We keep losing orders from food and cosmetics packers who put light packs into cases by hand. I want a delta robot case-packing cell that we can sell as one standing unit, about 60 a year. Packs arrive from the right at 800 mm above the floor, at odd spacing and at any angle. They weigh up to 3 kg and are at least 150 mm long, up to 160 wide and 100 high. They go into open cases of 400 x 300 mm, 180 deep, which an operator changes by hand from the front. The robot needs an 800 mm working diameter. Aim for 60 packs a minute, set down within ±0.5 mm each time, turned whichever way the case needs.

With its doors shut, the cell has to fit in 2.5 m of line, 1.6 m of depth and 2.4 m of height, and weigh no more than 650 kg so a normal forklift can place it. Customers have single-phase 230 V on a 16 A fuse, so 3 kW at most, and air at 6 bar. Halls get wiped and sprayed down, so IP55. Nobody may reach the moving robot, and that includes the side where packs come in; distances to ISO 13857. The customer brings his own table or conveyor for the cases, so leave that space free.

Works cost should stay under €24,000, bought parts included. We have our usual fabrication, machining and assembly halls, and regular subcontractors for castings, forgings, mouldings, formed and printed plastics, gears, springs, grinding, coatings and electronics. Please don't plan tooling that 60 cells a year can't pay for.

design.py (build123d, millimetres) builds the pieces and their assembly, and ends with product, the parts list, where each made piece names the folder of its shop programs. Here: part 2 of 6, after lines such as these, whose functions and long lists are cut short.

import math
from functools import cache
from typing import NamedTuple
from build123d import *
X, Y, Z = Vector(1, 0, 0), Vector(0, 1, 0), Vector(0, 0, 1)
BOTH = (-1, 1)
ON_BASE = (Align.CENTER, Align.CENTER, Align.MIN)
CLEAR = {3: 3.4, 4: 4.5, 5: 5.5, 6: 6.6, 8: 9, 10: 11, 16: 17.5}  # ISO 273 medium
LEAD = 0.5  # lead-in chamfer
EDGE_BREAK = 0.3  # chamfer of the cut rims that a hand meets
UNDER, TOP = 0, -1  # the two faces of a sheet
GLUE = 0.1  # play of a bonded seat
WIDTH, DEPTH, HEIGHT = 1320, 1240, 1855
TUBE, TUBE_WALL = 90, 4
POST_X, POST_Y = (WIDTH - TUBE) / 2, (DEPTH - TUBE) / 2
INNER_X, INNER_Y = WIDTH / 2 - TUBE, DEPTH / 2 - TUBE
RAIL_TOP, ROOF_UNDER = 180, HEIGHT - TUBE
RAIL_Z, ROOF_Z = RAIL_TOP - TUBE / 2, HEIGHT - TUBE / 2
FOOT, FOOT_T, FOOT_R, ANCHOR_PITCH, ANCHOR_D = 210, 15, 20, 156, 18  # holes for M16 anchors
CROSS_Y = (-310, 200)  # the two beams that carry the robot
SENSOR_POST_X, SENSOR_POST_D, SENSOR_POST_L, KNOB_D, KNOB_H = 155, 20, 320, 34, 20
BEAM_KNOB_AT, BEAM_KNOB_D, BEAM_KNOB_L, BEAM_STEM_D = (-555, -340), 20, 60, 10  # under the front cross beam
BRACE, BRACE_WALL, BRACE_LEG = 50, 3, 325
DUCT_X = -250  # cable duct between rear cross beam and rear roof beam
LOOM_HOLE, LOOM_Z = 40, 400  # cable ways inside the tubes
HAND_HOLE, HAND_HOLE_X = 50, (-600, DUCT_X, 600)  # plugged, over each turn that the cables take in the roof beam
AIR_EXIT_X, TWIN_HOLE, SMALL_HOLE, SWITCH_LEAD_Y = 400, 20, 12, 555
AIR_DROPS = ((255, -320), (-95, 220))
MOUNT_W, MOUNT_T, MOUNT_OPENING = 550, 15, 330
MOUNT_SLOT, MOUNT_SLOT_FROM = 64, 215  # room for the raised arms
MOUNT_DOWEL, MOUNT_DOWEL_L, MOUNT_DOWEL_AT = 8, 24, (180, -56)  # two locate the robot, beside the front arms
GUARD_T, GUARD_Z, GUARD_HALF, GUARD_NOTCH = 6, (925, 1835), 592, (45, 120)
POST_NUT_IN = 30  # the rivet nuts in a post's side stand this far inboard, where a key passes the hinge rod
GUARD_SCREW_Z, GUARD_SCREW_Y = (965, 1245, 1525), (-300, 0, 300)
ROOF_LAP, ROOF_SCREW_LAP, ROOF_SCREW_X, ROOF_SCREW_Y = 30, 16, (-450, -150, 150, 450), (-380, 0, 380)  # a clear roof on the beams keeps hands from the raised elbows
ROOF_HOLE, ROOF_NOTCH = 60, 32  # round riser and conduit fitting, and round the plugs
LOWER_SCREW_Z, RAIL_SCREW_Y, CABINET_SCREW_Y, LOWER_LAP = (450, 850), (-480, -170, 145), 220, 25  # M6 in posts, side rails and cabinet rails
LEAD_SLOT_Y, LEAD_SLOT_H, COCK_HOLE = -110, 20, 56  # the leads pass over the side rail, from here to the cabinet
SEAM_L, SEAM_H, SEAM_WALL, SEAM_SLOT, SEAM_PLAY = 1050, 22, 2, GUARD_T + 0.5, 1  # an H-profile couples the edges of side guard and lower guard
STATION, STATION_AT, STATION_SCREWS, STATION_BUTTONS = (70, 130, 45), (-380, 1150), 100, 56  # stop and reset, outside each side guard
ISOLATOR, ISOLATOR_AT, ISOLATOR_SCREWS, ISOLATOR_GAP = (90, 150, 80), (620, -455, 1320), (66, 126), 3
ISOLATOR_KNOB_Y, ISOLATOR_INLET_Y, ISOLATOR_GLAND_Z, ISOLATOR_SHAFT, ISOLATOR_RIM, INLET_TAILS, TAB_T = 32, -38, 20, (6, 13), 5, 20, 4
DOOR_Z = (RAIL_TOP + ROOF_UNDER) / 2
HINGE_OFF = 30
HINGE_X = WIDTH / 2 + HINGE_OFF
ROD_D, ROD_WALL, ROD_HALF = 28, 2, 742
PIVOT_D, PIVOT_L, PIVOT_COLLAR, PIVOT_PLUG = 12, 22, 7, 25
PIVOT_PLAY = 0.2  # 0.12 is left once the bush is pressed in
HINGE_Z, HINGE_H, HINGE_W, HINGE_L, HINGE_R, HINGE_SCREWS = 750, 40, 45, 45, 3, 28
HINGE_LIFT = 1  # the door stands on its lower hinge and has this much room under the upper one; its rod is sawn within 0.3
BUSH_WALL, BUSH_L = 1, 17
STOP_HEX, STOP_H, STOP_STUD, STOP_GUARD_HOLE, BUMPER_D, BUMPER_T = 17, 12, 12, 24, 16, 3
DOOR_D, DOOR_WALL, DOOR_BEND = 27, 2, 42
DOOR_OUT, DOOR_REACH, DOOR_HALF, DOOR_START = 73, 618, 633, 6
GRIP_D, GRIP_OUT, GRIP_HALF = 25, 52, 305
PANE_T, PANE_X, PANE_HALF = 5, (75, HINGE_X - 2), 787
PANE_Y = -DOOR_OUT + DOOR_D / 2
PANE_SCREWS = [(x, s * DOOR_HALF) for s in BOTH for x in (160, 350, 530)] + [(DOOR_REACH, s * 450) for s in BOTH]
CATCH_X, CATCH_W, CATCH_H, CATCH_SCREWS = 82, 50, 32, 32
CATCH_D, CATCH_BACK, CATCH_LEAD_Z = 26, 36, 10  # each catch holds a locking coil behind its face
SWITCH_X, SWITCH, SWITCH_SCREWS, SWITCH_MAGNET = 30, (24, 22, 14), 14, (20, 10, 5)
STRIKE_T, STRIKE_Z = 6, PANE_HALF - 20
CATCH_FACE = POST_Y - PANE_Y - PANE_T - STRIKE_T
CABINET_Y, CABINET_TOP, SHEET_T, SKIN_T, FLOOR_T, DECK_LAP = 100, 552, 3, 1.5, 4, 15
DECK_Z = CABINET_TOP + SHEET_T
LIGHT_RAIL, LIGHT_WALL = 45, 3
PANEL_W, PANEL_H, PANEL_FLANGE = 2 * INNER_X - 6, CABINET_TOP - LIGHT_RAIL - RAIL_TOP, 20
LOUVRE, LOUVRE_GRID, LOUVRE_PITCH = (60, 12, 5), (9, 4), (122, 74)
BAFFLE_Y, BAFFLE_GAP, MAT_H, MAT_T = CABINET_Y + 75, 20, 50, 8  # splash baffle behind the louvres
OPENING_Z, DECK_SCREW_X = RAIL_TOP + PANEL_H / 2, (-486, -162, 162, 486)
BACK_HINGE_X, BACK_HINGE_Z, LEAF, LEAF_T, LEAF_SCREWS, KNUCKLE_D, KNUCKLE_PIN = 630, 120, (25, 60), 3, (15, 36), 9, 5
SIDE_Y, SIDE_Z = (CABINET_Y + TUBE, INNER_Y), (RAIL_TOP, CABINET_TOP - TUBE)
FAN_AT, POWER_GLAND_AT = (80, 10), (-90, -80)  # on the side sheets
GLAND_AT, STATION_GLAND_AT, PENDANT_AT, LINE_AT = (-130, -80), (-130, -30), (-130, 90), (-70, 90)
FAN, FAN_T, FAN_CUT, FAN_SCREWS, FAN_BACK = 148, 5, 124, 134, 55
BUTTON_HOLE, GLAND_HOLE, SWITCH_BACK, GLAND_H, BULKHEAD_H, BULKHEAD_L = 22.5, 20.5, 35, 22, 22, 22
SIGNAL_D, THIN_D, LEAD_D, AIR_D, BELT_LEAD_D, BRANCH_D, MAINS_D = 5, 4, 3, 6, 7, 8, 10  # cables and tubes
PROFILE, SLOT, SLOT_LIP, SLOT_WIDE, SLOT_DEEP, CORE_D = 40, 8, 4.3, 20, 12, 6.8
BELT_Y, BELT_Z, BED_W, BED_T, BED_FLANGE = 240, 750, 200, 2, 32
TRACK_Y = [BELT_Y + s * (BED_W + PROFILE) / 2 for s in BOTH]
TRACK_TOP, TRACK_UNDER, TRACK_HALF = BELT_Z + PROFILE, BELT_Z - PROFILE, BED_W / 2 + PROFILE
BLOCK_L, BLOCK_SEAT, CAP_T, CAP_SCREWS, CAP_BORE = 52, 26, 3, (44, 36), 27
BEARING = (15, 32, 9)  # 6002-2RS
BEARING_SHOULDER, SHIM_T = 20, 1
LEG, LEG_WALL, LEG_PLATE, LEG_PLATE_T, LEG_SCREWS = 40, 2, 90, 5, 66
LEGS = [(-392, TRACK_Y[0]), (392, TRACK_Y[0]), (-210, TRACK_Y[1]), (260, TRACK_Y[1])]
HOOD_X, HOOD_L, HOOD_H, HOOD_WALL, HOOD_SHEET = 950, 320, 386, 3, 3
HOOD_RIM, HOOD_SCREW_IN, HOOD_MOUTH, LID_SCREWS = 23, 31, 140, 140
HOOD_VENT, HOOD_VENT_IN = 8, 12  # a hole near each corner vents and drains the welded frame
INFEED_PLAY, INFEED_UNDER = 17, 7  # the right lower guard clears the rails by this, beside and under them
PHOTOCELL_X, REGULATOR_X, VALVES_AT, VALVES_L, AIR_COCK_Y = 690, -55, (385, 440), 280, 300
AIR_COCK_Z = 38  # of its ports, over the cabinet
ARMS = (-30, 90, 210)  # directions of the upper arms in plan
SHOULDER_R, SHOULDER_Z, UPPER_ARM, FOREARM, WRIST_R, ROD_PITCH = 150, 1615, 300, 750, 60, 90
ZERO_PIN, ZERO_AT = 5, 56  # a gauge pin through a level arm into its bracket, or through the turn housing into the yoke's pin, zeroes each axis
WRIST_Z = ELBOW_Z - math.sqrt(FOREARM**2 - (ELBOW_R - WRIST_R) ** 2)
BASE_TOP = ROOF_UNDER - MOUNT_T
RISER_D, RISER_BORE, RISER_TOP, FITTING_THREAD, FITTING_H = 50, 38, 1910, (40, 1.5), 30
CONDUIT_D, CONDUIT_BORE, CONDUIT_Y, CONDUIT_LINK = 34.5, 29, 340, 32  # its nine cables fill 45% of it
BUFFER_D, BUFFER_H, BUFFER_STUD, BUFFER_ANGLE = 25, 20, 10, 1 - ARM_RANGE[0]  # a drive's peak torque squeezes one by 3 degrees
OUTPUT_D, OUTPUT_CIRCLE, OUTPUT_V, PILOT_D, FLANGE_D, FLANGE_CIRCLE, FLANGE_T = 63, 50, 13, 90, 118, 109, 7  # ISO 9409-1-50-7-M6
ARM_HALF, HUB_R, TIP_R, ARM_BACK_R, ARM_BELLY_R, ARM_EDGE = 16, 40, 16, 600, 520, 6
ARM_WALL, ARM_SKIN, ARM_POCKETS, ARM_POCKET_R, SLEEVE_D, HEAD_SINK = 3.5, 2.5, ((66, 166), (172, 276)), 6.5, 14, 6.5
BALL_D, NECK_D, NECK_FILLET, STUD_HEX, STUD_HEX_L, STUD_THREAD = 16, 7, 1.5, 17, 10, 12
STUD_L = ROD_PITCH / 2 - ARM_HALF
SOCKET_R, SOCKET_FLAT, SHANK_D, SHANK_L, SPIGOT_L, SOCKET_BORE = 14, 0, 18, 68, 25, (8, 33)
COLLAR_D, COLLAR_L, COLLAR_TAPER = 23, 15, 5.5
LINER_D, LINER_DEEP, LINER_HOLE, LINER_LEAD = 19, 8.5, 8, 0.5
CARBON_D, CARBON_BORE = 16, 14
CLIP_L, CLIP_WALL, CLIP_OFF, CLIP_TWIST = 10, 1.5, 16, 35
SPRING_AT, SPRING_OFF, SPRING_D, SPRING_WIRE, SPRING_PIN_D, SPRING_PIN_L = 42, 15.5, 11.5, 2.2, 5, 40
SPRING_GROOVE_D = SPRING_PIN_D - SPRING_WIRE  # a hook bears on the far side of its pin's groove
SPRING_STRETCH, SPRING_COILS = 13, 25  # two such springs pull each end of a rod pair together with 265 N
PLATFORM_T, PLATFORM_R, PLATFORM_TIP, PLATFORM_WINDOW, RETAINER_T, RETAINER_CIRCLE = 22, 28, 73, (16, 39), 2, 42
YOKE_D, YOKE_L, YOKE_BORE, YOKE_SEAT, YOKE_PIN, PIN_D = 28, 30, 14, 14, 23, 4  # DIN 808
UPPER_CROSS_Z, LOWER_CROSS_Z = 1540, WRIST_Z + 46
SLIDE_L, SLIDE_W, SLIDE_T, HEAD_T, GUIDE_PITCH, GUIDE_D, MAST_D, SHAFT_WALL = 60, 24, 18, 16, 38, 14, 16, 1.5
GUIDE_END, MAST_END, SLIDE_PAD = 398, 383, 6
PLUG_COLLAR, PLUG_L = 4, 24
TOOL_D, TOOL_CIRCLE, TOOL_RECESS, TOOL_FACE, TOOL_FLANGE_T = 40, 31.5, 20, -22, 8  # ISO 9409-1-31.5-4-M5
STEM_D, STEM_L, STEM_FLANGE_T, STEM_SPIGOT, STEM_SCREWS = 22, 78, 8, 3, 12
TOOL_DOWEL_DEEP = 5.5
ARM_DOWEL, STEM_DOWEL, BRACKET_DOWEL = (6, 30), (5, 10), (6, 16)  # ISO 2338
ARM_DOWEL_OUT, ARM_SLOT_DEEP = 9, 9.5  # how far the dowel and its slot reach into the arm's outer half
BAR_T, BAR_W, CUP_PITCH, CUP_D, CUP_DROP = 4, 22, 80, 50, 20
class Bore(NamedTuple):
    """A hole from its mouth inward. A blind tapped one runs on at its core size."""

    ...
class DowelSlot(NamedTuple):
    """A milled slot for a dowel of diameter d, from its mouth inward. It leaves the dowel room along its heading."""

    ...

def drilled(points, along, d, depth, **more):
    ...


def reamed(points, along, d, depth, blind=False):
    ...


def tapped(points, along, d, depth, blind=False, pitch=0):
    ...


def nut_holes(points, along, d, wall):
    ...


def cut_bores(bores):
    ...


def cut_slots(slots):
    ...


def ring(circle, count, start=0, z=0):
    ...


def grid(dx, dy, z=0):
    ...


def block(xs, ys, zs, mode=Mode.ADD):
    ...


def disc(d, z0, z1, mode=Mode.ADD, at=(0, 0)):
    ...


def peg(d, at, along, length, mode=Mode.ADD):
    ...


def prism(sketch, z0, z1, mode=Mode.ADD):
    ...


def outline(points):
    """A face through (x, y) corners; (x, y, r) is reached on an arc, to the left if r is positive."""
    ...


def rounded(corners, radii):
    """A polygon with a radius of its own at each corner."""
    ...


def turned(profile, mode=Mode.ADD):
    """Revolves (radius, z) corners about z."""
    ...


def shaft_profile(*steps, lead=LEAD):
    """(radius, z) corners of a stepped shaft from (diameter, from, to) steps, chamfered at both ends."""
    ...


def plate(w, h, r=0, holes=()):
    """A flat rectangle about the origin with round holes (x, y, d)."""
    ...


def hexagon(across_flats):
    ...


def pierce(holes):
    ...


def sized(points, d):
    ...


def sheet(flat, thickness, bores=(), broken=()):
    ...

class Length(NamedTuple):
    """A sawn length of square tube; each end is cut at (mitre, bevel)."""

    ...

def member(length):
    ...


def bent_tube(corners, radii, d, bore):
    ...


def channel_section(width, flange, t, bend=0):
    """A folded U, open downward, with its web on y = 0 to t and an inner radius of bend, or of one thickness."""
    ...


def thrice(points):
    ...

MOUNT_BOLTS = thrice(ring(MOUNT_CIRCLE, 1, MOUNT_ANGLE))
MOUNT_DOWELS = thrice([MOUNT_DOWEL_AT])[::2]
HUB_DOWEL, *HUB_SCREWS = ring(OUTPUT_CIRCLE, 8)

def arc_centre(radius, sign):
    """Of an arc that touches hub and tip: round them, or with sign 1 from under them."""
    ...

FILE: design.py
def arm_outline():
    """An arched back and a hollow belly, each touching hub and tip."""

    def touch(radius, sign):
        centre = arc_centre(radius, sign)
        ends = [centre + (p - centre).normalized() * radius for p in (Vector(), X * UPPER_ARM)]
        return [(p.X, p.Y) for p in ends]

    back, belly = touch(ARM_BACK_R, -1), touch(ARM_BELLY_R, 1)
    return outline([(-HUB_R, 0, HUB_R), (*belly[0], HUB_R), (*belly[1], -ARM_BELLY_R), (UPPER_ARM + TIP_R, 0, TIP_R), (*back[1], TIP_R), (*back[0], ARM_BACK_R)])


def arm_pockets():
    with BuildSketch(mode=Mode.PRIVATE) as sketch:
        for x0, x1 in ARM_POCKETS:
            with Locations(((x0 + x1) / 2, 0)):
                Rectangle(x1 - x0, 4 * HUB_R)
        add(offset(arm_outline(), -ARM_WALL, mode=Mode.PRIVATE), mode=Mode.INTERSECT)
        fillet(sketch.vertices(), ARM_POCKET_R)
    return sketch.sketch


def arm_bores(side):
    """From the parting face into the half on that side."""
    return drilled(HUB_SCREWS, Z * side, CLEAR[6], ARM_HALF) + reamed([X * ZERO_AT], Z * side, ZERO_PIN, ARM_HALF) + reamed([X * UPPER_ARM], Z * side, SLEEVE_D, ARM_HALF)


def arm_slot(side):
    """The dowel slips into the reducer's flange, so that no press loads its bearings. It passes the inner half, and the outer half shuts it in."""
    return DowelSlot(HUB_DOWEL, Z * side, X, ARM_DOWEL[0], OUTPUT_V + 1 if side > 0 else ARM_SLOT_DEEP)


def arm_half(side):
    extrude(arm_outline(), ARM_HALF, dir=Z * side)
    fillet(faces().sort_by(Axis((0, 0, 0), Z * side))[-1].edges(), ARM_EDGE)
    extrude(arm_pockets(), ARM_HALF - ARM_SKIN, dir=Z * side, mode=Mode.SUBTRACT)
    cut_bores(arm_bores(side))
    cut_slots([arm_slot(side)])


@cache
def make_arm_inner_half():
    """Its recess centres on the reducer's output."""
    with BuildPart() as part:
        arm_half(1)
        cut_bores([Bore(Z * ARM_HALF, -Z, OUTPUT_D, ARM_HALF - OUTPUT_V, sink=OUTPUT_D + 2 * LEAD)])
    return part.part


@cache
def make_arm_outer_half():
    with BuildPart() as part:
        arm_half(-1)
        cut_bores(drilled([p - Z * ARM_HALF for p in HUB_SCREWS], Z, 11, HEAD_SINK))
    return part.part


# The upper buffer stands square on the crown of the raised arm's back
BUFFER_SEAT = (arc_centre(ARM_BACK_R, -1) + Y * (ARM_BACK_R + BUFFER_H)).rotate(Axis.Z, BUFFER_ANGLE) + Vector(SHOULDER_R, SHOULDER_Z)
BUFFER_BLOCK_H = BASE_TOP - BUFFER_SEAT.Y
BUFFER_BLOCK_BORES = tapped([Vector()], Z.rotate(Axis.Y, -BUFFER_ANGLE), 6, BUFFER_STUD + 2, blind=True)


@cache
def make_buffer_block():
    """Square bar, cut at a slant through the origin."""
    with BuildPart() as part:
        prism(plate(BUFFER_D, BUFFER_D), -BUFFER_D, BUFFER_BLOCK_H)
        split(bisect_by=Plane(Vector(), z_dir=BUFFER_BLOCK_BORES[0].along))
        cut_bores(BUFFER_BLOCK_BORES)
    return part.part


SLEEVE_HALF = ARM_HALF - 0.2
SLEEVE_PROFILE = shaft_profile((SLEEVE_D - 0.03, -SLEEVE_HALF, SLEEVE_HALF))


@cache
def make_elbow_sleeve():
    with BuildPart() as part:
        turned(SLEEVE_PROFILE)
        disc(8, -SLEEVE_HALF, SLEEVE_HALF, Mode.SUBTRACT)
    return part.part


# ================================================================ Robot: ball joints and forearms
NECK_CENTRE = Vector(NECK_D / 2 + NECK_FILLET, math.sqrt((BALL_D / 2 + NECK_FILLET) ** 2 - (NECK_D / 2 + NECK_FILLET) ** 2))
BALL_END = NECK_CENTRE.normalized() * BALL_D / 2
STUD_BALL = [(0, -BALL_D / 2), (BALL_D / 2, 0, BALL_D / 2), (BALL_END.X, BALL_END.Y, BALL_D / 2), (NECK_D / 2, NECK_CENTRE.Y, -NECK_FILLET), (NECK_D / 2, 12), (STUD_HEX / 2 - 1, STUD_L - STUD_HEX_L), (STUD_HEX / 2 + 2, STUD_L - STUD_HEX_L + 1.5)]
STUD_RELIEF = (6.2, 2.5)
STUD_SHANK = [(STUD_HEX / 2 + 2, STUD_L), (STUD_RELIEF[0] / 2, STUD_L), (STUD_RELIEF[0] / 2, STUD_L + STUD_RELIEF[1]), (4, STUD_L + STUD_RELIEF[1]), (4, STUD_L + STUD_THREAD - 1), (3, STUD_L + STUD_THREAD), (0, STUD_L + STUD_THREAD)]


@cache
def make_ball_stud():
    """Ball centre at the origin, M8 toward +z."""
    with BuildPart() as part:
        turned(STUD_BALL + STUD_SHANK)
        with BuildSketch():
            RegularPolygon(STUD_HEX / 2, 6, major_radius=False)
        extrude(amount=2 * STUD_L, both=True, mode=Mode.INTERSECT)
    return part.part


SHANK_Z, SPIGOT_R, SOCKET_END = math.sqrt(SOCKET_R**2 - (SHANK_D / 2) ** 2), (CARBON_BORE - GLUE) / 2, SHANK_L + SPIGOT_L
SOCKET_HEAD = [(0, -SOCKET_R), (SOCKET_R, 0, SOCKET_R), (SHANK_D / 2, SHANK_Z, SOCKET_R)]
SOCKET_WAIST = [(SHANK_D / 2, SHANK_L - COLLAR_L - COLLAR_TAPER), (COLLAR_D / 2, SHANK_L - COLLAR_L)]
SOCKET_SHANK = [(COLLAR_D / 2, SHANK_L - 2), (CARBON_D / 2, SHANK_L), (SPIGOT_R, SHANK_L), (SPIGOT_R, SOCKET_END - LEAD), (SPIGOT_R - LEAD, SOCKET_END), (0, SOCKET_END)]
SOCKET_BORES = reamed([(0, SHANK_D / 2, SPRING_AT)], -Y, SPRING_PIN_D, SHANK_D)
SOCKET_FLAT_END = SOCKET_R + 2


@cache
def make_rod_socket():
    """Ball centre at the origin, rod toward +z, cup open toward +x."""
    with BuildPart() as part:
        turned(SOCKET_HEAD + SOCKET_WAIST + SOCKET_SHANK)
        disc(SOCKET_BORE[0], SOCKET_END - SOCKET_BORE[1], SOCKET_END, Mode.SUBTRACT)
        block((SOCKET_FLAT, SOCKET_R), (-SOCKET_R, SOCKET_R), (-SOCKET_R, SOCKET_FLAT_END), Mode.SUBTRACT)
        cut_bores([Bore(X * SOCKET_FLAT, -X, LINER_D, SOCKET_FLAT + LINER_DEEP, sink=LINER_D + 2 * LEAD), *SOCKET_BORES])
    return part.part


LINER_R, SEAT_R = (LINER_D + 0.06) / 2, (BALL_D + 0.06) / 2
LINER_OUTSIDE = [(LINER_HOLE / 2, -LINER_DEEP), (LINER_R - LEAD, -LINER_DEEP), (LINER_R, LEAD - LINER_DEEP), (LINER_R, SOCKET_FLAT)]
SEAT_RIM = (math.sqrt(SEAT_R**2 - (SOCKET_FLAT - LINER_LEAD) ** 2), SOCKET_FLAT - LINER_LEAD)
LINER_INSIDE = [(SEAT_RIM[0] + LEAD, SOCKET_FLAT), SEAT_RIM, (LINER_HOLE / 2, -math.sqrt(SEAT_R**2 - LINER_HOLE**2 / 4), -SEAT_R)]


@cache
def make_cup_liner():
    """It reaches the ball's centre and has no lip, so a rod goes on by hand. The springs keep it on at the drives' peak torque,
    at full sway too. In a crash it lets go."""
    with BuildPart() as part:
        turned(LINER_OUTSIDE + LINER_INSIDE)
    return part.part


@cache
def make_tube(d, bore, length):
    with BuildPart() as part:
        disc(d, 0, length)
        disc(bore, 0, length, Mode.SUBTRACT)
    return part.part


@cache
def make_spring_pin():
    """A groove near each end takes a spring's hook."""
    with BuildPart() as part:
        turned(shaft_profile((SPRING_PIN_D + 0.06, -SPRING_PIN_L / 2, SPRING_PIN_L / 2), lead=0.3))
        with Locations(*[(0, 0, s * SPRING_OFF - SPRING_WIRE) for s in BOTH]):
            add(make_tube(2 * SPRING_PIN_D, SPRING_GROOVE_D, 2 * SPRING_WIRE), mode=Mode.SUBTRACT)
    return part.part


CLIP_JAW = Pos(CLIP_OFF, 0, 0) * Rot(CLIP_TWIST, 0, 0)


@cache
def make_tube_clip():
    """One jaw grips a forearm on z, the other a vacuum tube. The swivel between them is drawn rigid"""
    with BuildPart() as part:
        peg(5, Vector(), X, CLIP_OFF)
        for d, jaw, way in ((CARBON_D, Pos(), -1), (AIR_D, CLIP_JAW, 1)):
            with Locations(jaw):
                Cylinder(d / 2 + CLIP_WALL, CLIP_L)
                Cylinder(d / 2, 2 * CLIP_L, mode=Mode.SUBTRACT)
                with Locations(X * way * d / 2):
                    Box(d, 0.8 * d, 2 * CLIP_L, mode=Mode.SUBTRACT)
    return part.part


SPRING_L = ROD_PITCH + SPRING_GROOVE_D
SPRING_FREE = SPRING_L - SPRING_STRETCH


@cache
def make_rod_spring():
    """Open wound, without initial tension. Its lengths are taken inside the hooks, which reach round the pins."""
    return make_tube(SPRING_D, SPRING_D - 2 * SPRING_WIRE, SPRING_L)


# ================================================================ Robot: platform, shaft and tool
RETAINER_SCREWS = ring(RETAINER_CIRCLE, 3, ARMS[0])
PLATFORM_TOP_BORES = tapped([p + Z * PLATFORM_T / 2 for p in RETAINER_SCREWS], -Z, 3, 8, blind=True) + drilled(thrice([(PLATFORM_WINDOW[1], 0, PLATFORM_T / 2)]), -Z, PLATFORM_WINDOW[0], PLATFORM_T)
PLATFORM_STUD_BORES = [b for a in ARMS for b in tapped([Vector(WRIST_R, ARM_HALF).rotate(Axis.Z, a)], -Y.rotate(Axis.Z, a), 8, 2 * ARM_HALF)]


def platform_outline():
    root = Vector(ARM_HALF / math.tan(math.radians(60)), ARM_HALF)
    return rounded(thrice([(PLATFORM_TIP, -ARM_HALF), (PLATFORM_TIP, ARM_HALF), root]), (3, 3, PLATFORM_R + 17) * 3)


@cache
def make_platform():
    with BuildPart() as part:
        extrude(platform_outline(), PLATFORM_T / 2, both=True)
        top = Z * PLATFORM_T / 2
        cut_bores([Bore(top, -Z, BEARING[1], 2 * BEARING[2], sink=BEARING[1] + 2 * LEAD), Bore(top, -Z, CAP_BORE, PLATFORM_T), *PLATFORM_TOP_BORES, *PLATFORM_STUD_BORES])
    return part.part


def retainer_flat():
    with BuildSketch(mode=Mode.PRIVATE) as sketch:
        Circle(RETAINER_CIRCLE / 2 + 5)
        pierce([(0, 0, CAP_BORE), *sized(RETAINER_SCREWS, CLEAR[3])])
    return sketch.sketch


@cache
def make_bearing_retainer():
    return sheet(retainer_flat(), RETAINER_T)


def cross_hole(z):
    return reamed([(YOKE_BORE / 2, 0, z)], -X, PIN_D, YOKE_BORE)


SPINDLE_SEAT, SPINDLE_YOKE = PLATFORM_T / 2 - 2 * BEARING[2], LOWER_CROSS_Z - WRIST_Z - YOKE_L
STUB_FIT = YOKE_BORE - 0.02
SPINDLE_PROFILE = shaft_profile(
    (TOOL_D, TOOL_FACE, TOOL_FACE + TOOL_FLANGE_T), (BEARING_SHOULDER, TOOL_FACE + TOOL_FLANGE_T, SPINDLE_SEAT), (BEARING[0] + 0.01, SPINDLE_SEAT, SPINDLE_YOKE - 1), (STUB_FIT, SPINDLE_YOKE - 1, SPINDLE_YOKE + YOKE_SEAT)
)
TOOL_SCREWS, TOOL_DOWEL = ring(TOOL_CIRCLE, 4, 45), X * TOOL_CIRCLE / 2
SPINDLE_BORES = [*tapped([p + Z * TOOL_FACE for p in TOOL_SCREWS], Z, 5, TOOL_FLANGE_T), *reamed([TOOL_DOWEL + Z * TOOL_FACE], Z, STEM_DOWEL[0], TOOL_DOWEL_DEEP, blind=True), *cross_hole(SPINDLE_YOKE + YOKE_L - YOKE_PIN)]

@cache
def make_spindle():
    with BuildPart() as part:
        turned(SPINDLE_PROFILE)
        cut_bores([Bore(Z * TOOL_FACE, Z, TOOL_RECESS, STEM_SPIGOT + 1, sink=TOOL_RECESS + 2 * LEAD), *SPINDLE_BORES])
    return part.part


SPACER = (BEARING_SHOULDER, BEARING[0] + 0.1, SPINDLE_YOKE - PLATFORM_T / 2)


@cache
def make_spindle_spacer():
    return make_tube(*SPACER)


@cache
def make_yoke():
    """Half of a universal joint: cross at the origin, pins along x, hub toward +z."""
    with BuildPart() as part:
        hub, ear = YOKE_L - YOKE_SEAT - 1, 6
        disc(YOKE_D, -ear - 1, YOKE_L)
        side = [(0, -ear, ear), (ear, 0, ear), (ear, hub), (YOKE_D, hub), (YOKE_D, YOKE_L + 1), (-YOKE_D, YOKE_L + 1), (-YOKE_D, hub), (-ear, hub), (-ear, 0)]
        extrude(Plane.YZ * outline(side), YOKE_D, both=True, mode=Mode.INTERSECT)
        block((-8.5, 8.5), (-YOKE_D, YOKE_D), (-YOKE_L, hub), Mode.SUBTRACT)
        cut_bores([Bore(Z * YOKE_L, -Z, YOKE_BORE, YOKE_SEAT + 1, sink=YOKE_BORE + 2 * LEAD), Bore(X * YOKE_D, -X, 7.06, 2 * YOKE_D), Bore(Vector(YOKE_D, 0, YOKE_PIN), -X, PIN_D, 2 * YOKE_D)])
    return part.part


@cache
def make_cross():
    with BuildPart() as part:
        for way in (X, Y):
            peg(7, way * -13.4, way, 26.8)
            peg(10, way * -8.45, way, 16.9)
        Box(11, 11, 11)
    return part.part


GUIDES = [X * s * GUIDE_PITCH / 2 for s in BOTH]
HEAD_BORES = reamed(GUIDES, -Z, GUIDE_D + GLUE, HEAD_T)
HEAD_PIN_BORES = reamed([(0, YOKE_BORE / 2, YOKE_L - YOKE_PIN)], -Y, PIN_D, YOKE_BORE)
GUIDE_BLOCK_BORES = reamed([p + Z * SLIDE_T for p in GUIDES], -Z, GUIDE_D + GLUE, SLIDE_T) + reamed([Z * SLIDE_T], -Z, MAST_D + 2 * BUSH_WALL, SLIDE_T)
SLIDER_BORES = reamed([p + Z * SLIDE_T for p in GUIDES], -Z, GUIDE_D + 2 * BUSH_WALL, SLIDE_T) + reamed([Z * SLIDE_T], -Z, MAST_D + GLUE, SLIDE_T)


def slide_outline():
    return plate(SLIDE_L, SLIDE_W, SLIDE_W / 2 - 2)


@cache
def make_shaft_head():
    with BuildPart() as part:
        extrude(slide_outline(), HEAD_T, dir=-Z)
        disc(STUB_FIT, 0, YOKE_SEAT)
        chamfer(part.edges().sort_by(Axis.Z)[-1], LEAD)
        cut_bores(HEAD_BORES + HEAD_PIN_BORES)
    return part.part


@cache
def make_guide_block():
    return sheet(slide_outline(), SLIDE_T, GUIDE_BLOCK_BORES)


@cache
def make_slider_block():
    return sheet(slide_outline(), SLIDE_T, SLIDER_BORES)


def slide_pad_flat():
    with BuildSketch(mode=Mode.PRIVATE) as sketch:
        add(slide_outline())
        pierce([*sized(GUIDES, GUIDE_D + 0.2), (0, 0, MAST_D + 4.4)])
    return sketch.sketch


@cache
def make_slide_pad():
    return sheet(slide_pad_flat(), SLIDE_PAD)


@cache
def make_clip_bush(d):
    """Slit, with a flange above its block and a barb under it."""
    r, out = d / 2 + 0.05, d / 2 + BUSH_WALL
    with BuildPart() as part:
        turned([(r, -BUSH_WALL), (out - 0.2, -BUSH_WALL), (out + 0.35, 0), (out, 0), (out, SLIDE_T), (out + 1, SLIDE_T), (out + 1, SLIDE_T + BUSH_WALL), (r, SLIDE_T + BUSH_WALL)])
        block((-1.2, 1.2), (0, d), (-SLIDE_T, 2 * SLIDE_T), Mode.SUBTRACT)
    return part.part


PLUG_PROFILE = shaft_profile((STUB_FIT, -YOKE_SEAT, 0), (MAST_D + 4, 0, PLUG_COLLAR), (MAST_D - 2 * SHAFT_WALL - GLUE, PLUG_COLLAR, PLUG_COLLAR + PLUG_L))
PLUG_BORES = reamed([(0, YOKE_BORE / 2, YOKE_PIN - YOKE_L)], -Y, PIN_D, YOKE_BORE)


@cache
def make_shaft_plug():
    with BuildPart() as part:
        turned(PLUG_PROFILE)
        cut_bores(PLUG_BORES)
    return part.part


BAR_SCREWS = [X * s * STEM_SCREWS / 2 for s in BOTH]
CUPS = [X * s * CUP_PITCH / 2 for s in BOTH]
STEM_PROFILE = shaft_profile((STEM_D, -STEM_L, -STEM_FLANGE_T), (TOOL_D, -STEM_FLANGE_T, 0), (TOOL_RECESS - 0.03, 0, STEM_SPIGOT))
STEM_BORE = (14, STEM_L - 22)
STEM_BORES = [*drilled(TOOL_SCREWS, -Z, CLEAR[5], STEM_FLANGE_T), *tapped([p - Z * STEM_L for p in BAR_SCREWS], Z, 4, 10, blind=True)]
STEM_SLOT = DowelSlot(TOOL_DOWEL, -Z, X, STEM_DOWEL[0], TOOL_DOWEL_DEEP)


@cache
def make_tool_stem():
    with BuildPart() as part:
        turned(STEM_PROFILE)
        cut_bores([Bore(Z * STEM_SPIGOT, -Z, *STEM_BORE), *STEM_BORES])
        cut_slots([STEM_SLOT])
    return part.part


def cup_bar_flat():
    return plate(CUP_PITCH + BAR_W, BAR_W, BAR_W / 2 - 1, sized(BAR_SCREWS, CLEAR[4]) + sized(CUPS, 8.4))


@cache
def make_cup_bar():
    return sheet(cup_bar_flat(), BAR_T)


HOLDER_TOP, HOLDER_COLLAR, HOLDER_BARB = 44, 5, 13


@cache
def make_cup_holder():
    """M8 stem with a collar under the bar and a barb for the cup; z = 0 at the bar's underside."""
    with BuildPart() as part:
        disc(8, 0, HOLDER_TOP)
        prism(hexagon(14), -HOLDER_COLLAR, 0)
        disc(8, -HOLDER_BARB, -HOLDER_COLLAR)
        disc(11, -HOLDER_BARB - 1.5, -HOLDER_BARB)
        disc(3, -HOLDER_BARB - 1.5, HOLDER_TOP, Mode.SUBTRACT)
    return part.part


@cache
def make_suction_cup():
    """The pair seals on 46 and holds 265 N at 0.8 bar. 3 kg at 17 m/s2, with friction 0.5 and a factor of 1.5, ask 197 N."""
    top, roof, r = -HOLDER_COLLAR, -HOLDER_BARB, CUP_D / 2
    with BuildPart() as part:
        turned([(3.9, top), (3.9, roof), (10, roof), (r - 2, -CUP_DROP), (r, -CUP_DROP), (r, 1 - CUP_DROP), (10, roof + 4), (8, top)])
    return part.part


ELBOW_FITTING = (18, 16)


@cache
def make_tube_elbow():
    """Swivel push-in elbow on the holder's thread; the 6 mm tube comes from +x."""
    up, out = ELBOW_FITTING
    with BuildPart() as part:
        disc(12, -8, up + 6)
        peg(11, Z * up, X, out)
        disc(8, -8, 0, Mode.SUBTRACT)
        disc(4, 0, up + 2, Mode.SUBTRACT)
        peg(4, Z * up, X, out, Mode.SUBTRACT)
        peg(6.1, Vector(6, 0, up), X, out, Mode.SUBTRACT)
    return part.part


# ================================================================ Frame
FACE = TUBE / 2
HINGE_ZS = (DOOR_Z - HINGE_Z - HINGE_H / 2, DOOR_Z + HINGE_Z + HINGE_H / 2 + HINGE_LIFT)
CATCH_HOLES = [(s * CATCH_X + t * CATCH_SCREWS / 2, CATCH_FACE - CATCH_BACK) for s in BOTH for t in BOTH]
BUMPER_Z = [DOOR_Z + s * DOOR_HALF for s in BOTH]
BACK_RAIL_Y = DEPTH / 2 - LIGHT_RAIL / 2
LIGHT_RAIL_Y = (CABINET_Y + LIGHT_RAIL / 2, TRACK_Y[1], BACK_RAIL_Y)
LEG_BOLTS = [(x + s * LEG_SCREWS / 2, y) for x, y in LEGS for s in BOTH]
DECK_SCREWS = [(x, BACK_RAIL_Y) for x in DECK_SCREW_X]
ROOF_NUT_IN = FACE - ROOF_SCREW_LAP
BACK_HINGE_ZS = [OPENING_Z + s * BACK_HINGE_Z for s in BOTH]
LEAF_HOLES = [Vector(LEAF_SCREWS[0], 0, s * LEAF_SCREWS[1] / 2) for s in BOTH]
AIR_COCK_SCREWS = [(POST_X + 10, AIR_COCK_Y + s * 25) for s in BOTH]
BRACE_HALF = (BRACE_LEG * math.sqrt(2) - BRACE) / 2
DUCT_Y = (CROSS_Y[1] + FACE, INNER_Y)
HOOD_HALF = PROFILE / 2
HOOD_EDGE = HOOD_SCREW_IN - HOOD_HALF
HOOD_VENTS = drilled([(HOOD_HALF - HOOD_VENT_IN, HOOD_HALF, s * (HOOD_H / 2 - HOOD_VENT_IN)) for s in BOTH], -Y, HOOD_VENT, HOOD_WALL)


def across(size=TUBE, wall=TUBE_WALL, bores=()):
    return Length("X", size, wall, -INNER_X, INNER_X, bores=tuple(bores))


def post(i, j):
    """At this corner of the frame; its outer side is toward +x."""
    nuts = [(FACE, -i * j * POST_NUT_IN, z - FOOT_T) for z in (*GUARD_SCREW_Z, *LOWER_SCREW_Z, *BUMPER_Z)]
    hinges = [(FACE, s * HINGE_SCREWS / 2, z - FOOT_T) for z in HINGE_ZS for s in BOTH]
    loom = drilled([(-FACE, 0, LOOM_Z - FOOT_T)], X, LOOM_HOLE, TUBE_WALL) * (j > 0)
    leaves = tapped([p + Vector(BACK_HINGE_X - POST_X, FACE, z - FOOT_T) for z in BACK_HINGE_ZS for p in LEAF_HOLES], -Y, 4, TUBE_WALL) * (i > 0 and j > 0)
    return Length("Z", TUBE, TUBE_WALL, 0, ROOF_Z - FOOT_T, end_cut=(45, 0), bores=(*nut_holes(nuts + hinges, -X, 6, TUBE_WALL), *loom, *leaves))


def light_rail(y, bolts):
    return across(LIGHT_RAIL, LIGHT_WALL, nut_holes([(bx, by - y, LIGHT_RAIL / 2) for bx, by in bolts], -Z, 6, LIGHT_WALL))


def roof_beam(side, *bores):
    switches = tapped([(s * SWITCH_X + t * SWITCH_SCREWS / 2, side * (FACE - SWITCH[1] / 2), -FACE) for s in BOTH for t in BOTH], Z, 3, TUBE_WALL)
    nuts = nut_holes([(x, -side * ROOF_NUT_IN, FACE) for x in ROOF_SCREW_X], -Z, 6, TUBE_WALL)
    return Length("X", TUBE, TUBE_WALL, -POST_X, POST_X, (0, -45), (0, 45), (*bores, *switches, *nuts))


def cabinet_side_rail(side, *bores):
    nut = nut_holes([(side * FACE, CABINET_SCREW_Y - CABINET_Y - FACE, 0)], X * -side, 6, TUBE_WALL)
    return Length("Y", TUBE, TUBE_WALL, 0, INNER_Y - CABINET_Y - FACE, (-45, 0), bores=(*bores, *nut))


CORNERS = [(i, j) for j in BOTH for i in BOTH]
POST_NAMES = ("Front left post", "Front right post", "Rear left post", "Rear right post")
MEMBERS = {
    **{name: post(*corner) for name, corner in zip(POST_NAMES, CORNERS)},
    "Front roof beam": roof_beam(-1),
    "Rear roof beam": roof_beam(
        1,
        *drilled([(DUCT_X, -FACE, 0)], Y, LOOM_HOLE, TUBE_WALL),
        *drilled([(AIR_EXIT_X, 0, FACE)], -Z, TWIN_HOLE, TUBE_WALL),
        *drilled([(x, 0, FACE) for x in HAND_HOLE_X], -Z, HAND_HOLE, TUBE_WALL),
        *drilled([(0, SWITCH_LEAD_Y - POST_Y, -FACE)], Z, TWIN_HOLE, TUBE_WALL),
        *tapped([(x, y - POST_Y, -FACE) for x, y in CATCH_HOLES], Z, 4, TUBE_WALL),
    ),
    "Side beam": Length(
        "Y", TUBE, TUBE_WALL, -INNER_Y, INNER_Y, bores=(*nut_holes([(FACE, y, 0) for y in GUARD_SCREW_Y], -X, 6, TUBE_WALL), *nut_holes([(-ROOF_NUT_IN, y, FACE) for y in ROOF_SCREW_Y], -Z, 6, TUBE_WALL))
    ),
    "Side rail": Length("Y", TUBE, TUBE_WALL, -INNER_Y, INNER_Y, bores=(*nut_holes([(FACE, y, 0) for y in RAIL_SCREW_Y], -X, 6, TUBE_WALL),)),
    "Front rail": across(bores=tapped([(x, POST_Y - y, FACE) for x, y in CATCH_HOLES], -Z, 4, TUBE_WALL)),
    "Middle rail": across(),
    "Rear rail": across(),
    "Front cross beam": across(bores=drilled([(AIR_DROPS[0][0], AIR_DROPS[0][1] - CROSS_Y[0], FACE)], -Z, SMALL_HOLE, TUBE) + tapped([(BEAM_KNOB_AT[0], BEAM_KNOB_AT[1] - CROSS_Y[0], -FACE)], Z, 6, TUBE_WALL)),
    "Rear cross beam": across(bores=drilled([(AIR_DROPS[1][0], AIR_DROPS[1][1] - CROSS_Y[1], FACE)], -Z, SMALL_HOLE, TUBE)),
    "Cable duct": Length("Y", TUBE, TUBE_WALL, 0, DUCT_Y[1] - DUCT_Y[0], bores=(*tapped([(0, CONDUIT_Y - DUCT_Y[0], FACE)], -Z, FITTING_THREAD[0], TUBE_WALL, pitch=FITTING_THREAD[1]),)),
    "Knee brace": Length("Z", BRACE, BRACE_WALL, -BRACE_HALF, BRACE_HALF, (-45, 0), (45, 0)),
    "Cabinet post": Length("Z", TUBE, TUBE_WALL, 0, CABINET_TOP - FACE - RAIL_TOP, end_cut=(0, -45)),
    "Cabinet left rail": cabinet_side_rail(-1),
    "Cabinet right rail": cabinet_side_rail(1, *tapped([(x - POST_X, y - CABINET_Y - FACE, FACE) for x, y in AIR_COCK_SCREWS], -Z, 4, TUBE_WALL)),
    "Cabinet front rail": light_rail(LIGHT_RAIL_Y[0], LEG_BOLTS[:4]),
    "Cabinet middle rail": light_rail(LIGHT_RAIL_Y[1], LEG_BOLTS[4:]),
    "Cabinet rear rail": light_rail(BACK_RAIL_Y, DECK_SCREWS),
    "Conveyor leg": Length("Z", LEG, LEG_WALL, 0, TRACK_UNDER - DECK_Z - 2 * LEG_PLATE_T),
    "Hood upright": Length(
        "Z", PROFILE, HOOD_WALL, -HOOD_H / 2, HOOD_H / 2, bores=(*nut_holes([(HOOD_HALF, -HOOD_EDGE, 0)], -X, 4, HOOD_WALL), *nut_holes([(-HOOD_EDGE, HOOD_HALF, 0)], -Y, 4, HOOD_WALL), *HOOD_VENTS)
    ),
    "Hood rail": Length("X", PROFILE, HOOD_WALL, PROFILE - HOOD_L / 2, HOOD_L / 2 - PROFILE, bores=(*nut_holes([(0, HOOD_HALF, -HOOD_EDGE)], -Y, 4, HOOD_WALL),)),
    "Hood cross rail": Length(
        "Y", PROFILE, HOOD_WALL, -BED_W / 2, BED_W / 2, bores=(*nut_holes([(HOOD_HALF, 0, -HOOD_EDGE)], -X, 4, HOOD_WALL), *nut_holes([(0, s * LID_SCREWS / 2, HOOD_HALF) for s in BOTH], -Z, 4, HOOD_WALL))
    ),
}


@cache
def make_member(name):
    return member(MEMBERS[name])


def foot_flat():
    return plate(FOOT, FOOT, FOOT_R, sized(grid(ANCHOR_PITCH, ANCHOR_PITCH), ANCHOR_D))


@cache
def make_foot_plate():
    return sheet(foot_flat(), FOOT_T, broken=[TOP])


MOUNT_BORES = tapped([(*p, 0) for p in AIR_DROPS], Z, 10, MOUNT_T, pitch=1) + reamed(MOUNT_DOWELS, Z, MOUNT_DOWEL, MOUNT_T)


def mount_flat():
    y0, y1 = CROSS_Y[0] - FACE + 10, CROSS_Y[1] + FACE - 10
    with BuildSketch(mode=Mode.PRIVATE) as sketch:
        with Locations((0, (y0 + y1) / 2)):
            RectangleRounded(MOUNT_W, y1 - y0, 8)
        with PolarLocations(MOUNT_SLOT_FROM + MOUNT_W / 4, 3, ARMS[0]):
            RectangleRounded(MOUNT_W / 2, MOUNT_SLOT, 12, mode=Mode.SUBTRACT)
        pierce([(0, 0, MOUNT_OPENING), *sized(MOUNT_BOLTS, CLEAR[16])])
    return sketch.sketch


@cache
def make_mounting_plate():
    return sheet(mount_flat(), MOUNT_T, MOUNT_BORES)


SENSOR_POST_BORES = tapped([Z * SENSOR_POST_L], -Z, 8, 18, blind=True)


@cache
def make_sensor_post():
    """Hangs from the rear roof beam; its knob clamps a sensor's bracket."""
    with BuildPart() as part:
        disc(SENSOR_POST_D, 0, SENSOR_POST_L)
        cut_bores(SENSOR_POST_BORES)
    return part.part


@cache
def make_post_knob():
    with BuildPart() as part:
        disc(KNOB_D, KNOB_H / 2, KNOB_H)
        with PolarLocations(KNOB_D / 2 + 2, 6):
            Cylinder(6, KNOB_H, align=ON_BASE, mode=Mode.SUBTRACT)
        disc(SENSOR_POST_D, 0, KNOB_H / 2)
        disc(8, -15, 0)
    return part.part


@cache
def make_beam_knob():
    with BuildPart() as part:
        disc(BEAM_KNOB_D, BEAM_KNOB_L - BEAM_KNOB_D / 2, BEAM_KNOB_L)
        fillet(part.edges().filter_by(GeomType.CIRCLE), 3)
        disc(BEAM_STEM_D, 0, BEAM_KNOB_L - BEAM_KNOB_D / 2)
        disc(6, -8, 0)
    return part.part


POST_NUT_Y = POST_Y - POST_NUT_IN
GUARD_SCREWS = [(s * POST_NUT_Y, z) for s in BOTH for z in GUARD_SCREW_Z] + [(y, ROOF_Z) for y in GUARD_SCREW_Y]
STATION_HOLES = [Vector(0, s * STATION_SCREWS / 2) for s in BOTH]


def guard_outline():
    """x along the frame's side, y up from the floor; the upper corners clear the hinge blocks."""
    w, (low, high), inner, notch = GUARD_HALF, GUARD_Z, GUARD_HALF - GUARD_NOTCH[0], GUARD_Z[1] - GUARD_NOTCH[1]
    return rounded([(-w, low), (w, low), (w, notch), (inner, notch), (inner, high), (-inner, high), (-inner, notch), (-w, notch)], [8] * 8)


GUARD_BORES = [
    *drilled([(*p, GUARD_T) for p in GUARD_SCREWS], -Z, 8, GUARD_T),
    *drilled([Vector(*STATION_AT, GUARD_T) + p for p in STATION_HOLES], -Z, 5.5, GUARD_T),
    *drilled([(s * POST_NUT_Y, BUMPER_Z[1], GUARD_T) for s in BOTH], -Z, STOP_GUARD_HOLE, GUARD_T),
]


@cache
def make_side_guard():
    return sheet(guard_outline(), GUARD_T, GUARD_BORES)


def isolator_window():
    return Pos(*ISOLATOR_AT[1:]) * plate(ISOLATOR[0] + 2 * ISOLATOR_GAP, ISOLATOR[1] + 2 * ISOLATOR_GAP, 8)


@cache
def make_isolator_guard():
    """The right side guard: it comes off over the isolator, which stays wired."""
    with BuildPart() as part:
        add(make_side_guard())
        prism(isolator_window(), 0, GUARD_T, Mode.SUBTRACT)
    return part.part


LOWER_TOP, SEAM_GROOVE = GUARD_Z[0] - SEAM_WALL - SEAM_PLAY, (SEAM_H - SEAM_WALL) / 2
LOWER_SCREWS = [(s * POST_NUT_Y, z) for s in BOTH for z in LOWER_SCREW_Z] + [(y, RAIL_Z) for y in RAIL_SCREW_Y] + [(CABINET_SCREW_Y, CABINET_TOP - FACE)]
LOWER_BORES = drilled([(*p, GUARD_T) for p in LOWER_SCREWS], -Z, 8, GUARD_T) + drilled([(-POST_NUT_Y, BUMPER_Z[0], GUARD_T)], -Z, STOP_GUARD_HOLE, GUARD_T)
INFEED_BORES = LOWER_BORES + drilled([(AIR_COCK_Y, CABINET_TOP + AIR_COCK_Z, GUARD_T)], -Z, COCK_HOLE, GUARD_T)


def lower_outline(*notch):
    """x along the frame's side, y up from the floor. It laps posts, side rail and cabinet, and leaves the cabinet's side sheet free."""
    w, low, slot = GUARD_HALF, RAIL_Z - LOWER_LAP, RAIL_TOP + LEAD_SLOT_H
    inner, hinge_top = GUARD_HALF - GUARD_NOTCH[0], low + GUARD_NOTCH[1]
    back, waist, ear, ear_low = RAIL_SCREW_Y[-1] + LOWER_LAP, CABINET_TOP - FACE - LOWER_LAP, POST_NUT_Y - LOWER_LAP, LOWER_SCREW_Z[0] - LOWER_LAP
    on_the_rail = [(-w, hinge_top), (-inner, hinge_top), (-inner, low), (LEAD_SLOT_Y, low), (LEAD_SLOT_Y, slot), (CABINET_Y, slot), (CABINET_Y, low), (back, low)]
    on_the_cabinet = [(back, waist), (ear, waist), (ear, ear_low), (w, ear_low)]
    corners = [*on_the_rail, *on_the_cabinet, (w, LOWER_TOP), *notch, (-w, LOWER_TOP)]
    return rounded(corners, [8] * len(corners))


@cache
def make_lower_guard():
    return sheet(lower_outline(), GUARD_T, LOWER_BORES)


def infeed_outline():
    front, back = (BELT_Y + s * (TRACK_HALF + INFEED_PLAY) for s in BOTH)
    floor = TRACK_UNDER - INFEED_UNDER
    return lower_outline((back, LOWER_TOP), (back, floor), (front, floor), (front, LOWER_TOP))


@cache
def make_infeed_guard():
    """The right lower guard: its notch is open upward, so it comes off along the conveyor, past the hood."""
    return sheet(infeed_outline(), GUARD_T, INFEED_BORES)


@cache
def make_seam_strip():
    """Along y; the side guard's edge stands on its web, at z = 0."""
    with BuildPart() as part:
        with BuildSketch(Plane.XZ):
            with Locations((0, -SEAM_WALL / 2)):
                Rectangle(SEAM_SLOT + 2 * SEAM_WALL, SEAM_H)
                with GridLocations(0, SEAM_GROOVE + SEAM_WALL, 1, 2):
                    Rectangle(SEAM_SLOT, SEAM_GROOVE, mode=Mode.SUBTRACT)
        extrude(amount=SEAM_L / 2, both=True)
    return part.part


ROOF_SCREWS = [(x, s * (INNER_Y + ROOF_SCREW_LAP)) for s in BOTH for x in ROOF_SCREW_X] + [(s * (INNER_X + ROOF_SCREW_LAP), y) for s in BOTH for y in ROOF_SCREW_Y]
ROOF_BORES = [b for d, points in ((8, ROOF_SCREWS), (22, AIR_DROPS), (ROOF_HOLE, [(0, 0), (DUCT_X, CONDUIT_Y)])) for b in drilled([(*p, GUARD_T) for p in points], -Z, d, GUARD_T)]


def roof_outline():
    """It laps the four outer beams, lies on the cross beams and the duct, and is notched for the plugs in the rear beam."""
    w, back, notch = INNER_X + ROOF_LAP, INNER_Y + ROOF_LAP, POST_Y - ROOF_NOTCH
    tongues = [p for a, b in zip(HAND_HOLE_X, HAND_HOLE_X[1:]) for p in ((a + ROOF_NOTCH, notch), (a + ROOF_NOTCH, back), (b - ROOF_NOTCH, back), (b - ROOF_NOTCH, notch))]
    corners = [(-w, notch), (-w, -back), (w, -back), (w, notch), *tongues[::-1]]
    return rounded(corners, [7] * len(corners))


@cache
def make_roof_pane():
    return sheet(roof_outline(), GUARD_T, ROOF_BORES)


ISOLATOR_HOLES = grid(*ISOLATOR_SCREWS)
ISOLATOR_KNOB, ISOLATOR_INLET, ISOLATOR_OUTLET = Vector(0, ISOLATOR_KNOB_Y, ISOLATOR[2]), Vector(0, ISOLATOR_INLET_Y, ISOLATOR[2]), Vector(0, -ISOLATOR[1] / 2, ISOLATOR_GLAND_Z)
ISOLATOR_BORES = tapped(ISOLATOR_HOLES, Z, 4, 10) + tapped([ISOLATOR_INLET], -Z, 20, SWITCH_BACK, pitch=1.5) + tapped([ISOLATOR_OUTLET], Y, 20, 10, pitch=1.5)


def isolator_plate_flat():
    """Its edge toward -x is welded to the post."""
    near, far = -INNER_Y - ISOLATOR_AT[1], ISOLATOR[0] / 2 + ISOLATOR_RIM
    with BuildSketch(mode=Mode.PRIVATE) as sketch:
        high = ISOLATOR[1] / 2 + ISOLATOR_RIM
        add(rounded([(near, -high), (far, -high), (far, high), (near, high)], (0, 8, 8, 0)))
        pierce(sized(ISOLATOR_HOLES, CLEAR[4]))
    return sketch.sketch


@cache
def make_isolator_plate():
    return sheet(isolator_plate_flat(), TAB_T)


@cache
def make_isolator():
    """In its own enclosure, whose back is on z = 0; the inlet screws into its face, with its tails on the switch, and the cable leaves toward -y."""
    side, length = ISOLATOR_SHAFT
    with BuildPart() as part:
        extrude(plate(*ISOLATOR[:2], 6), ISOLATOR[2], dir=Z)
        fillet(part.faces().sort_by(Axis.Z)[-1].edges(), 3)
        prism(Pos(0, ISOLATOR_KNOB_Y) * plate(side, side), ISOLATOR[2], ISOLATOR[2] + length)
        cut_bores(ISOLATOR_BORES + drilled([ISOLATOR_INLET - Z * SWITCH_BACK], -Z, 20, INLET_TAILS))
    return part.part


@cache
def make_isolator_knob():
    """Its grip takes a padlock."""
    side, length = ISOLATOR_SHAFT
    with BuildPart() as part:
        disc(48, 1, 7)
        prism(plate(12, 46, 4), 7, 23)
        prism(plate(side - 0.06, side - 0.06), 1, length, Mode.SUBTRACT)
        peg(8, (-6, 13, 15), X, 12, Mode.SUBTRACT)
    return part.part


STATION_BORES = tapped(STATION_HOLES, Z, 4, 8)
STATION_STOP, STATION_RESET = (Vector(0, s * STATION_BUTTONS / 2, STATION[2]) for s in (1, -1))


@cache
def make_station_box():
    """Its back is on z = 0, and its cable leaves toward -y."""
    wide, high, deep = STATION
    with BuildPart() as part:
        extrude(plate(wide, high, 6), deep, dir=Z)
        fillet(part.faces().sort_by(Axis.Z)[-1].edges(), 3)
        peg(18, (0, -high / 2, deep / 2), -Y, GLAND_H)
        cut_bores(STATION_BORES + drilled([STATION_STOP, STATION_RESET], -Z, 22, SWITCH_BACK))
    return part.part


# ================================================================ Doors: hinge axis on z, leaf toward +x, outside toward -y
DOOR_PATH = [(0, -DOOR_START, DOOR_HALF), (0, -DOOR_OUT, DOOR_HALF), (DOOR_REACH, -DOOR_OUT, DOOR_HALF), (DOOR_REACH, -DOOR_OUT, -DOOR_HALF), (0, -DOOR_OUT, -DOOR_HALF), (0, -DOOR_START, -DOOR_HALF)]
DOOR_BORES = [*drilled([(0, 0, DOOR_HALF + DOOR_D)], -Z, ROD_D, 2 * DOOR_D), *drilled([(0, 0, -DOOR_HALF - DOOR_D)], Z, ROD_D, 2 * DOOR_D), *nut_holes([(x, PANE_Y, z) for x, z in PANE_SCREWS], -Y, 4, DOOR_WALL + 1)]


@cache
def make_door_frame():
    with BuildPart() as part:
        bent_tube(DOOR_PATH, [DOOR_BEND] * 4, DOOR_D, DOOR_D - 2 * DOOR_WALL)
        cut_bores(DOOR_BORES)
    return part.part


GRIP_PATH = [(0, -2, GRIP_HALF - 2), (0, -GRIP_OUT, GRIP_HALF - GRIP_OUT), (0, -GRIP_OUT, GRIP_OUT - GRIP_HALF), (0, -2, 2 - GRIP_HALF)]
GRIP_BORES = [Bore(Z * s * (GRIP_HALF + GRIP_D), Z * -s, DOOR_D, 3 * GRIP_D) for s in BOTH]


@cache
def make_door_grip():
    with BuildPart() as part:
        bent_tube(GRIP_PATH, [DOOR_BEND] * 2, GRIP_D, GRIP_D - 2 * DOOR_WALL)
        cut_bores(GRIP_BORES)
    return part.part


@cache
def make_hinge_rod():
    return make_tube(ROD_D, ROD_D - 2 * ROD_WALL, 2 * ROD_HALF)

PIVOT_PROFILE = shaft_profile((ROD_D - 2 * ROD_WALL - 0.3, -PIVOT_PLUG, 0), (ROD_D, 0, PIVOT_COLLAR), (PIVOT_D - PIVOT_PLAY, PIVOT_COLLAR, PIVOT_COLLAR + PIVOT_L))


@cache
def make_door_pivot():
    with BuildPart() as part:
        turned(PIVOT_PROFILE)
    return part.part


HINGE_NOSE = HINGE_OFF - HINGE_L
HINGE_BORES = reamed([Z * HINGE_H / 2], -Z, PIVOT_D + 2 * BUSH_WALL, HINGE_H) + drilled([(HINGE_NOSE, s * HINGE_SCREWS / 2, 0) for s in BOTH], X, CLEAR[6], HINGE_L, sink=13.5)


@cache
def make_hinge_block():
    with BuildPart() as part:
        prism(Pos(HINGE_OFF - HINGE_L / 2, 0) * plate(HINGE_L, HINGE_W, HINGE_R), -HINGE_H / 2, HINGE_H / 2)
        cut_bores(HINGE_BORES)
    return part.part


@cache
def make_door_stop():
    with BuildPart() as part:
        prism(hexagon(STOP_HEX), 0, STOP_H)
        disc(6, -STOP_STUD, 0)
    return part.part


@cache
def make_door_bumper():
    with BuildPart() as part:
        disc(BUMPER_D, STOP_H, STOP_H + BUMPER_T)
    return part.part


@cache
def make_flange_bush():
    """The pivot's collar keeps it in."""
    with BuildPart() as part:
        disc(PIVOT_D + 2 * BUSH_WALL + 0.08, 0, BUSH_L - BUSH_WALL)
        disc(PIVOT_D + 8, -BUSH_WALL, 0)
        disc(PIVOT_D, -BUSH_WALL, BUSH_L, Mode.SUBTRACT)
    return part.part


STRIKE_X = HINGE_X - CATCH_X
STRIKE_SCREWS = [(STRIKE_X + s * CATCH_SCREWS / 2, -STRIKE_Z) for s in BOTH]
PANE_BORES = drilled([(*p, PANE_T) for p in PANE_SCREWS + STRIKE_SCREWS], -Z, 5.5, PANE_T)
STRIKE_BORES = tapped([(s * CATCH_SCREWS / 2, 0, STRIKE_T) for s in BOTH], -Z, 4, STRIKE_T)


def pane_outline():
    return Pos(sum(PANE_X) / 2, 0) * plate(PANE_X[1] - PANE_X[0], 2 * PANE_HALF, 5)


@cache
def make_door_pane():
    return sheet(pane_outline(), PANE_T, PANE_BORES)


def strike_flat():
    return plate(CATCH_W, CATCH_H, 3)


@cache
def make_door_strike():
    return sheet(strike_flat(), STRIKE_T, STRIKE_BORES)


@cache
def make_door_catch():
    """Its magnet's face is at y = 0, its foot on z = 0. The magnet alone holds the door shut; its coil locks it."""
    with BuildPart() as part:
        block((-CATCH_W / 2, CATCH_W / 2), (0, CATCH_D), (0, CATCH_H + 6))
        block((-CATCH_W / 2, CATCH_W / 2), (CATCH_D, CATCH_BACK + 7), (0, 4))
        cut_bores(drilled([(s * CATCH_SCREWS / 2, CATCH_BACK, 0) for s in BOTH], Z, CLEAR[4], 4))
    return part.part


@cache
def make_door_switch():
    return sheet(plate(*SWITCH[:2], 2, [(s * SWITCH_SCREWS / 2, 0, CLEAR[3]) for s in BOTH]), SWITCH[2])


@cache
def make_switch_magnet():
    return sheet(plate(*SWITCH_MAGNET[:2], 2), SWITCH_MAGNET[2])


# ================================================================ Cabinet
LOUVRE_LIPS = [(k - (LOUVRE_GRID[1] - 1) / 2) * LOUVRE_PITCH[1] - LOUVRE[1] / 2 for k in range(LOUVRE_GRID[1])]


def broken_corner(u, z, inward):
    """What is ground off an upper edge, in section."""
    return outline([(u, z - EDGE_BREAK), (u, z), (u + inward * EDGE_BREAK, z)])


@cache
def make_louvre_panel():
    """Face on z = 0 to its thickness, louvres outward and open toward -y. Its two cut ends and the louvres' lips are broken."""
    length, width, high = LOUVRE
    with BuildPart(mode=Mode.PRIVATE) as hood:
        extrude(Plane.YZ * outline([(-width / 2, 0), (width / 2, 0), (-width / 2, high)]), length / 2, both=True)
        extrude(Plane.XZ * outline([(-length / 2, 0), (length / 2, 0), (length / 2 - high, high), (high - length / 2, high)]), width, both=True, mode=Mode.INTERSECT)
    with BuildPart() as part:
        extrude(Plane.YZ * channel_section(PANEL_H, PANEL_FLANGE, SKIN_T), PANEL_W / 2, both=True)
        with Locations((0, 0, SKIN_T)), GridLocations(*LOUVRE_PITCH, *LOUVRE_GRID):
            add(hood.part)
        with GridLocations(*LOUVRE_PITCH, *LOUVRE_GRID):
            add(hood.part, mode=Mode.SUBTRACT)
        for s in BOTH:
            extrude(Plane.XZ * broken_corner(s * PANEL_W / 2, SKIN_T, -s), PANEL_H / 2, both=True, mode=Mode.SUBTRACT)
        for y in LOUVRE_LIPS:
            extrude(Plane.YZ * broken_corner(y, SKIN_T + high, 1), PANEL_W / 2, both=True, mode=Mode.SUBTRACT)
    return part.part


BAFFLE_H = CABINET_TOP - BAFFLE_GAP - RAIL_TOP


def baffle_flat():
    return plate(2 * INNER_X, BAFFLE_H)


@cache
def make_splash_baffle():
    """Welded tight below and at both ends. Air leaves over it; water that passes the louvres runs out by the slits beside their panel."""
    return sheet(baffle_flat(), SKIN_T)


@cache
def make_filter_mat():
    """It closes the gap over the baffle. Only clean air leaves through it: the mat that is changed is the fan's, from outside."""
    return sheet(plate(2 * INNER_X, MAT_H), MAT_T)


LEFT_GLANDS, RIGHT_GLANDS, SOCKETS = [GLAND_AT, STATION_GLAND_AT, POWER_GLAND_AT], [STATION_GLAND_AT], [PENDANT_AT, LINE_AT]
FAN_BORES = tapped([Vector(FAN_AT) + p for p in grid(FAN_SCREWS, FAN_SCREWS)], Z, 3, SHEET_T)


def side_plate(*holes):
    return plate(SIDE_Y[1] - SIDE_Y[0], SIDE_Z[1] - SIDE_Z[0], 0, holes)


def left_side_flat():
    with BuildSketch(mode=Mode.PRIVATE) as sketch:
        add(side_plate(*sized(LEFT_GLANDS, GLAND_HOLE)))
        with Locations(FAN_AT):
            RectangleRounded(FAN_CUT, FAN_CUT, 3, mode=Mode.SUBTRACT)
    return sketch.sketch


def right_side_flat():
    return side_plate(*sized([POWER_GLAND_AT, *RIGHT_GLANDS, *SOCKETS], GLAND_HOLE))


@cache
def make_cabinet_left_side():
    return sheet(left_side_flat(), SHEET_T, FAN_BORES)


@cache
def make_cabinet_right_side():
    return sheet(right_side_flat(), SHEET_T)


@cache
def make_filter_fan():
    """Blows in, and the louvres let out: 250 W of losses warm the cabinet by about 10 K."""
    with BuildPart() as part:
        extrude(plate(FAN, FAN, 4, sized(grid(FAN_SCREWS, FAN_SCREWS), CLEAR[3])), FAN_T, dir=Z)
        prism(plate(FAN_CUT - 1, FAN_CUT - 1, 3), -FAN_BACK, 0)
        with GridLocations(0, 11, 1, 9):
            Box(FAN_CUT - 24, 6, 2 * FAN_BACK, mode=Mode.SUBTRACT)
    return part.part


def floor_flat():
    return plate(2 * INNER_X, SIDE_Y[1] - SIDE_Y[0])


@cache
def make_cabinet_floor():
    return sheet(floor_flat(), FLOOR_T)


VALVE_SCREWS = [(VALVES_AT[0] + s * (VALVES_L / 2 - 8), VALVES_AT[1]) for s in BOTH]
DECK_BORES = nut_holes([(*p, SHEET_T) for p in VALVE_SCREWS], -Z, 6, SHEET_T)
